We keep getting asked for taper lock bushes in size 2517 for 40 mm shafts. The customers are maintenance shops that swap pulleys and sprockets on conveyors and fans, and want one stock hub to serve many shafts. I'd like us to make our own, about 20,000 a year, for no more than €7 works cost, with every part the fitter needs in the box except the key for the shaft.

It has to fit the standard 2517 hub: 8 degree included cone, 85.7 mm at the front face, 44.5 mm long. The hub has three half holes on an 82.6 mm circle, open to the front. One is plain and blind. The other two are tapped 1/2 BSW, 95 degrees either side of it. Shafts measure anything from 39.875 to 40.05 mm and carry a 12 x 8 key to DIN 6885-1. The bush should slide on by hand. The usual drive is 30 kW at 1,450 rpm, and I want that held without leaning on the key. Starts can peak at 500 Nm. Fitters have hand tools only, say 200 N on a 250 mm lever, and the bush must come out again with the same tools and no puller. Nothing may stick out past the hub's front face once it's tight. It lives indoors in dust, and may sit boxed on a shelf for a year without rusting.

Remember what we are: an iron foundry with a machine shop. Our biggest saw blade only reaches 50 mm into a part, and there's nobody spare for hand fitting.

The designer's answer:

**What the drive and the fitter ask**

30 kW at 1,450 rpm is 30,000 / (2π × 24.17) = 198 Nm, which friction alone must hold. The 500 Nm peaks may use the key. The fitter's 200 N on 250 mm gives 50 Nm on a screw. The smallest shaft sets how far the bush must close, and the largest sets whether it slides on.

**1. One ring that closes, with a slit and a hinge**

The hub fixes the cone: 85.7 mm at the large end, 44.5 mm long, so 85.7 − 2 × 44.5 × tan 4° = 79.5 mm at the small end. Inside it, the bore has to shrink onto the shaft.

- Two separate halves would close easily, but the fitter would hold loose pieces, and nothing would open the bore again on release.
- A ring with only a slit stays in one piece, but the wall opposite the slit is 14.9 mm thick behind the thread described below, and bends poorly.
- I choose a slit with a relief slot opposite it, cut from the bore out to a radius of 29.5 mm. This leaves 34.95 − 29.5 = 5.45 mm to the thread's root. Bending stiffness goes with thickness cubed, so the full wall would be about 20 times stiffer there.

The slit and relief slot are both 2.5 mm wide. The slit is estimated to narrow by up to 1 mm on the smallest shaft, which leaves 1.5 mm, so it never shuts before the bore grips.

**2. Ductile iron**

Steel would bend with more margin. But the holes reach a radius of about 48 mm while they are drilled whole, so they need 100 mm bar: 47 mm of it weighs 2.9 kg, and more than half becomes chips. The cost limit and our own foundry decide for iron, cast as a ring. Grey iron GJL-250 would be cheapest, but its tensile strength is only about 200 N/mm² in a wall this thick, and the hinge would see up to 245 on the smallest shaft. I choose ductile iron GJS-500-7, which yields at about 300 N/mm² in such a wall and stretches by 7% before it breaks. It crushes only at about 800 N/mm², which suits the screw seats. The hinge remains the part to watch.

**3. Two plain pockets push the bush in**

Opposite the hub's tapped halves I put plain half holes, 85° each side of the slit. A screw turns in the hub's thread and pushes on the pocket's floor. If both sides were threaded, the screw would lock hub and bush together instead of moving them.

- Each pocket is 13.5 mm across for a 12.7 mm screw. The 0.4 mm of play each side lets the pocket shift as the ring closes.
- It is 24.5 mm deep at full width and ends in a 118° drill point. The screw has a matching 118° cone point, so no flat-bottoming cut is needed.
- A 1 inch screw, centred in its pocket, ends about 2.3 mm below the bush's face. The next length, 1¼ inch, would stand about 4 mm proud.

With nut factors of 0.16 to 0.25, 50 Nm gives 50 / (0.16 × 0.0127) = 24.6 kN down to 15.7 kN a screw. I take 24.5 kN as the load on each floor. The contact is estimated at 43 mm², so the pressure is 24,500 / 43 = 570 N/mm², under the crushing strength. It is above the yield strength, so the floors dent a little, and the second tightening takes this up.

**4. A third half hole gets it out**

The cone's half angle is 4° and the friction angle of dry iron is about 8.5° (friction 0.15), so the wedge stays in when the screws come out. Opposite the hub's plain hole the bush has a half hole tapped 1/2 BSW from end to end. One of the same screws runs in it, bears on the hub's floor and jacks the bush out. It must push tan 4.5° / tan 12.5° = 0.36 of the two screws' thrust, or 0.71 of one screw's, so one screw at the same torque is enough while friction stays the same.

The uneven spacing, 95°, 95° and 170°, lets all three holes line up in one position only.

**5. Bore and keyway**

The bore is drawn at 40.07 mm and held between 40.06 and 40.085, within E8. A bore at E8's lower limit of 40.05 would leave nothing on the largest shaft. A wider bore would slide on more freely, but the hinge would bend further on small shafts.

The keyway is 12 mm wide and 3.3 mm deep at its middle, right through, with 0.3 mm floor corners. It lies 55° from the threaded hole, between the hinge and a pocket, where at least 15 mm of wall remains outside it.

**6. Making it**

*Bush, 20,000 a year:*
1. Sand cast in ductile iron as an unsplit ring with a cored bore, a chucking spigot and a rib outside each future half hole. Tumble it clean while it is still raw and stiff.
2. Mill a grip on the spigot and drill the three holes in the same set-up, then tap one. The ribs put about three quarters of each hole in metal, so the drill does not wander out of the side.
3. Turn cone and bore in one chucking, so that they share an axis. This cuts away the ribs and opens the holes. Face off the spigot. Rims and bore get 0.5 mm chamfers.
4. Broach keyway and relief slot in one stroke. Sawing the relief slot together with the slit would need a reach of 42.85 + 29.5 = 72 mm, and our blade has 50. Both slots therefore run straight through.
5. Saw the slit last, 23 mm deep, with a stock blade. Until then the ring stays round under the cutting forces.
6. Brush the edges by machine, as nobody is spare for handwork, blacken and oil. Blackening adds no thickness that matters to the fits.

*Bought:* two alloy steel socket set screws, 1/2 BSW × 1 inch, 6 mm socket, 118° cone point, hardness class 45H, blackened. Making them would mean thread rolling and hardening that a foundry has no use for.

**7. Fitting order**

The factory boxes the oiled bush with its two screws. The fitter then:
1. Degreases cone, bore and shaft. Oil on the cone would raise the bursting force in the hub.
2. Sets the bush in the hub, with its plain pockets against the hub's tapped halves.
3. Oils the screws and starts them loosely.
4. Lays the key in the shaft and slides hub and bush on.
5. Tightens the screws in turn to 50 Nm, taps the bush's large face through a block and tightens again.
6. Fills the empty hole with grease against dust.

**8. Check against the brief**

Production waits for a wider relief slot and then the test of the hinge, in ductile iron and with the bore given above.

- **2517 hub and 12 × 8 key:** met. Cone (8°, 85.7 × 44.5 mm), circle (82.6 mm), hole angles (95°), thread (1/2 BSW) and keyway (12 × 3.3 mm) match the sizes given.
- **Every part in the box:** met. The two screws are packed with the bush.
- **Slides on by hand, 39.875 to 40.05 mm:** met by calculation, but to be tested. The tightest bore leaves 40.06 − 40.05 = 0.01 mm on the largest shaft. Whether the bore keeps that size is to be tested, as a cast ring can spring when the slit is sawn.
- **198 Nm without the key:** met by calculation for grip, but to be tested on the smallest shafts, where the hinge yields a little. At the lowest thrust the radial force is 2 × 15.7 / tan 12.5° = 142 kN, and 142 kN × 0.15 × 20 mm = 426 Nm. Ductile iron is about 1.5 times as stiff as grey, so bending the ring onto the smallest shaft is estimated to take up to 30%, leaving 0.7 × 426 = about 300 Nm.
- **500 Nm peaks:** to be tested, as the hinge yields a little on the smallest shafts. By calculation, the cone holds 142 kN × 0.15 × 41.3 mm = 880 Nm. If the key carried everything, 25 kN on about 150 mm² of keyway wall is about 170 N/mm².
- **Hand tools, 200 N on 250 mm:** to be tested. The lever gives the 50 Nm, but this twists a 6 mm hex key at 50,000 / (0.188 × 6³) = 1,230 N/mm², which only a hard key stands. Release after years in dust is to be tested, since rust raises friction.
- **Nothing past the front face:** met at nominal sizes. The screws end about 2 mm below the bush's face, and the bush starts flush and draws inward as it tightens. On the largest shaft the tightest bore lets it draw in by only 0.01 / (2 × tan 4°) = 0.07 mm, so limits for the cone's diameter that keep it behind the hub's face have yet to be worked out.
- **A year on the shelf:** to be tested, with the blackened and oiled finish.
- **€7:** not costed. Casting, machining, finish and screws must be priced at 20,000 a year before release. Cast iron, drilled pocket floors, the single broaching stroke and bought screws serve it, but ductile iron costs more than grey.

Weak spots:
- Tension at the hinge is estimated at 125 N/mm² on a 40 mm shaft, but 350 on a 39.875 shaft and 380 with the widest bore, against a yield strength of about 300 in a wall this thick. The iron there stretches by about 380 / 169,000 = 0.22%, far less than the 7% at which it breaks, but the hinge keeps an estimated 6% of its bend. On release the widest bore therefore opens to about 40.085 − 0.06 × 0.21 = 40.07 mm. This is the first thing to test, together with peak torque. But a test doesn't lower the tension: the relief slot must first be made wider, so that the hinge bends over a greater length and stays below its yield strength.
- The screws press on the pocket floors beyond the iron's yield strength. How deep they dent them is to be tested.
- A screw lying at the back of its pocket keeps only about 0.7 mm of the hub's thread depth, by nominal sizes: 1.1 less 0.4 mm of play. Whether that half thread carries 24.5 kN must be worked out before any bush is sold.

design.py (build123d, millimetres) builds the pieces and their assembly, and ends with product, the parts list, where each made piece names the folder of its shop programs. Its other words: bodies: what moves as one, the first standing still; order: each copy with the way it comes from, and how far; beside: lies by the product; part_of: the larger machine; yearly: how many are made in a year; spec: the ratings, loads, sizes and flows of such a product.

FILE: design.py
from math import radians, tan

from build123d import *


# Cone and screw circle of taper bush 2517; the dry cone locks itself in the hub
BIG_D, LENGTH, HALF_ANGLE = 85.7, 44.5, 4
TAPER = 2 * tan(radians(HALF_ANGLE))
SMALL_D = BIG_D - TAPER * LENGTH
SCREW_CIRCLE = 82.6
CHAMFER = 0.5  # the same at the small end

# Bore 40 E8 (ISO 286) with a DIN 6885-1 keyway, which lies on +X
SHAFT_D = 40
BORE_D = SHAFT_D + 0.07  # held between 40.06 and 40.085, so that a 40.05 shaft still slides in
KEY_W, KEY_DEPTH = 12, 3.3  # right through
KEY_R = BORE_D / 2 + KEY_DEPTH
FLOOR_FILLET = 0.3  # in the keyway (0.25 to 0.4 in DIN 6885-1) and in the relief slot

# The slit lets the bore close; the web behind the relief slot opposite it is the hinge
SLIT_W, SLIT_ANGLE = 2.5, -125
RELIEF_R = 29.5  # as deep from end to end

# Taper bush set screws, 1/2 BSW (BS 84) x 1 inch with a 6 mm socket, which run in the hub's half threads
INCH = 25.4
SCREW_D, SCREW_L, PITCH = INCH / 2, INCH, INCH / 12
THREAD_ANGLE, ROOT_D, ROOT_W = 55, 10, 0.35  # the rounded crests and roots are drawn flat
FACE_D, FACE_CHAMFER = 9.5, 1
SOCKET_AF, SOCKET_MOUTH = 6, 7.5
SOCKET_DEPTH = 8
TIP_D, POINT_ANGLE = 3, 118  # cone point, which lies on the whole of a pocket's drilled floor
POINT_L = (SCREW_D - TIP_D) / 2 / tan(radians(POINT_ANGLE / 2))
SCREW_PLACES = [((-84.5, 4.5), 28), ((-74, -14.5), 51)]  # socket end and heading, lying beside the bush

# Two plain half holes, whose floors take the thrust of the screws; closing shifts them by up to 0.2 of their 0.4 side play
POCKET_D, POCKET_MOUTH, POCKET_DEPTH, POCKET_SPREAD = 13.5, 13.8, 24.5, 85
POCKET_POINT = POCKET_D / 2 / tan(radians(POINT_ANGLE / 2))
POCKETS = [Vector(SCREW_CIRCLE / 2, 0, LENGTH).rotate(Axis.Z, SLIT_ANGLE + side * POCKET_SPREAD) for side in (1, -1)]

# One half hole tapped 1/2 BSW (BS 84) right through, in which a screw jacks the bush out of the hub
REMOVAL_ANGLE, REMOVAL_MOUTH, TAP_DRILL = SLIT_ANGLE + 180, 13.2, 10.5
FLANK_PLAY = 0.1  # along the screw
REMOVAL_HOLE = Vector(SCREW_CIRCLE / 2, 0, LENGTH).rotate(Axis.Z, REMOVAL_ANGLE)

ABOVE = (Align.CENTER, Align.CENTER, Align.MIN)
BELOW = (Align.CENTER, Align.CENTER, Align.MAX)
OUTWARD = (Align.MIN, Align.CENTER)


def thread_turn(root_d, crest_d, root_w):
    """One turn of the BSW groove, rising from z = 0 and reaching a little past the crests."""
    depth, way = (abs(crest_d - root_d) + root_w) / 2, 1 if crest_d > root_d else -1
    with BuildPart() as groove:
        with BuildLine():
            Helix(PITCH, PITCH, SCREW_D / 2)
        with BuildSketch(Plane.XZ):
            with Locations(((root_d + way * depth) / 2, 0)):
                Trapezoid(root_w + 2 * depth * tan(radians(THREAD_ANGLE / 2)), depth, 90 - THREAD_ANGLE / 2, rotation=way * 90)
        sweep(is_frenet=True)
    return groove.part


def make_bush():
    """Stands on its small end, at z = 0."""
    groove = thread_turn(SCREW_D, TAP_DRILL, ROOT_W + FLANK_PLAY)
    with BuildPart() as bush:
        Cone(SMALL_D / 2, BIG_D / 2, LENGTH, align=ABOVE)
        Hole(BORE_D / 2)
        chamfer(bush.edges().filter_by(GeomType.CIRCLE), CHAMFER)
        with Locations(*POCKETS):
            CounterSinkHole(POCKET_D / 2, POCKET_MOUTH / 2, POCKET_DEPTH, 90)
            with Locations((0, 0, -POCKET_DEPTH)):
                Cone(0, POCKET_D / 2, POCKET_POINT, align=BELOW, mode=Mode.SUBTRACT)
        with Locations(REMOVAL_HOLE):
            CounterSinkHole(TAP_DRILL / 2, REMOVAL_MOUTH / 2, LENGTH, 90)
            for turn in range(round(LENGTH / PITCH) + 2):
                with Locations((0, 0, -turn * PITCH)):
                    add(groove, mode=Mode.SUBTRACT)
        with BuildSketch() as slots:
            Rectangle(KEY_R, KEY_W, align=OUTWARD)
            Rectangle(RELIEF_R, SLIT_W, REMOVAL_ANGLE, align=OUTWARD)
            fillet(slots.vertices().sort_by_distance((0, 0, 0))[-4:], FLOOR_FILLET)
            Rectangle(BIG_D, SLIT_W, SLIT_ANGLE, align=OUTWARD)
        extrude(amount=LENGTH, mode=Mode.SUBTRACT)
    return bush.part


def make_set_screw():
    groove = thread_turn(ROOT_D, SCREW_D, ROOT_W)
    with BuildPart() as screw:
        with BuildSketch(Plane.XZ):
            Polygon((0, 0), (0, -SCREW_L), (TIP_D / 2, -SCREW_L), (SCREW_D / 2, POINT_L - SCREW_L),
                    (SCREW_D / 2, -FACE_CHAMFER), (FACE_D / 2, 0), align=None)
        revolve(axis=Axis.Z)
        with BuildSketch():
            RegularPolygon(SOCKET_AF / 2, 6, major_radius=False)
        extrude(amount=-SOCKET_DEPTH, mode=Mode.SUBTRACT)
        Cone(0, SOCKET_MOUTH / 2, SOCKET_MOUTH / 2, align=BELOW, mode=Mode.SUBTRACT)
        for turn in range(round(SCREW_L / PITCH) + 1):
            with Locations((0, 0, -turn * PITCH)):
                add(groove, mode=Mode.SUBTRACT)
    return screw.part


if __name__ == "__main__":
    screw = make_set_screw()
    assembly = Compound(children=[
        Location((0, 0, 0), -SLIT_ANGLE) * make_bush(),  # Bush-1
        *[Location((*at, SCREW_D / 2), heading) * Rot(Y=-90) * screw for at, heading in SCREW_PLACES],  # Set screw
    ])

product = {
    "name": "Taper lock bush 2517, bore 40",
    "yearly": 20000,
    "part_of": "chain or belt drive",
    "pieces": {
        "Bush": {"folder": "bush", "material": "cast iron", "finish": "blackened steel",  # ductile iron GJS-500-7, as the hinge must not crack
                 "threads": [{"male": False, "d": SCREW_D, "pitch": PITCH, "from": REMOVAL_HOLE, "to": REMOVAL_HOLE - (0, 0, LENGTH)}]},
        "Set screw": {"bought": "socket set screw 1/2 BSW x 1 inch, 6 mm socket, 118 degree cone point, 45H",
                      "material": "alloy steel 42CrMo4", "finish": "blackened steel", "grams": 16.4},
    },
    "bodies": {"bush": ["Bush-1"]},
    "beside": ["Set screw-1", "Set screw-2"],
    "order": [{"put": ["Bush-1"]},
              {"put": ["Set screw-1"], "from": [0, 0, 1], "travel": 50},
              {"put": ["Set screw-2"], "from": [0, 0, 1], "travel": 50}],
    "spec": {
        "size": [None, BIG_D, LENGTH],
        "grams": 1320,
        # The keyed bore is that of a split bush, broken by the slit and the relief slot
        "mates": [["Bush-1", "taper bush 2517"], ["Bush-1", f"keyed hub {SHAFT_D}"], ["Bush-1", "1/2-12 BSW"]],
        "loads": [{"on": "Bush-1", "newtons": 24500, "way": [0, 0, -1], "at": pocket.rotate(Axis.Z, -SLIT_ANGLE) - (0, 0, POCKET_DEPTH)}
                  for pocket in POCKETS],
    },
}
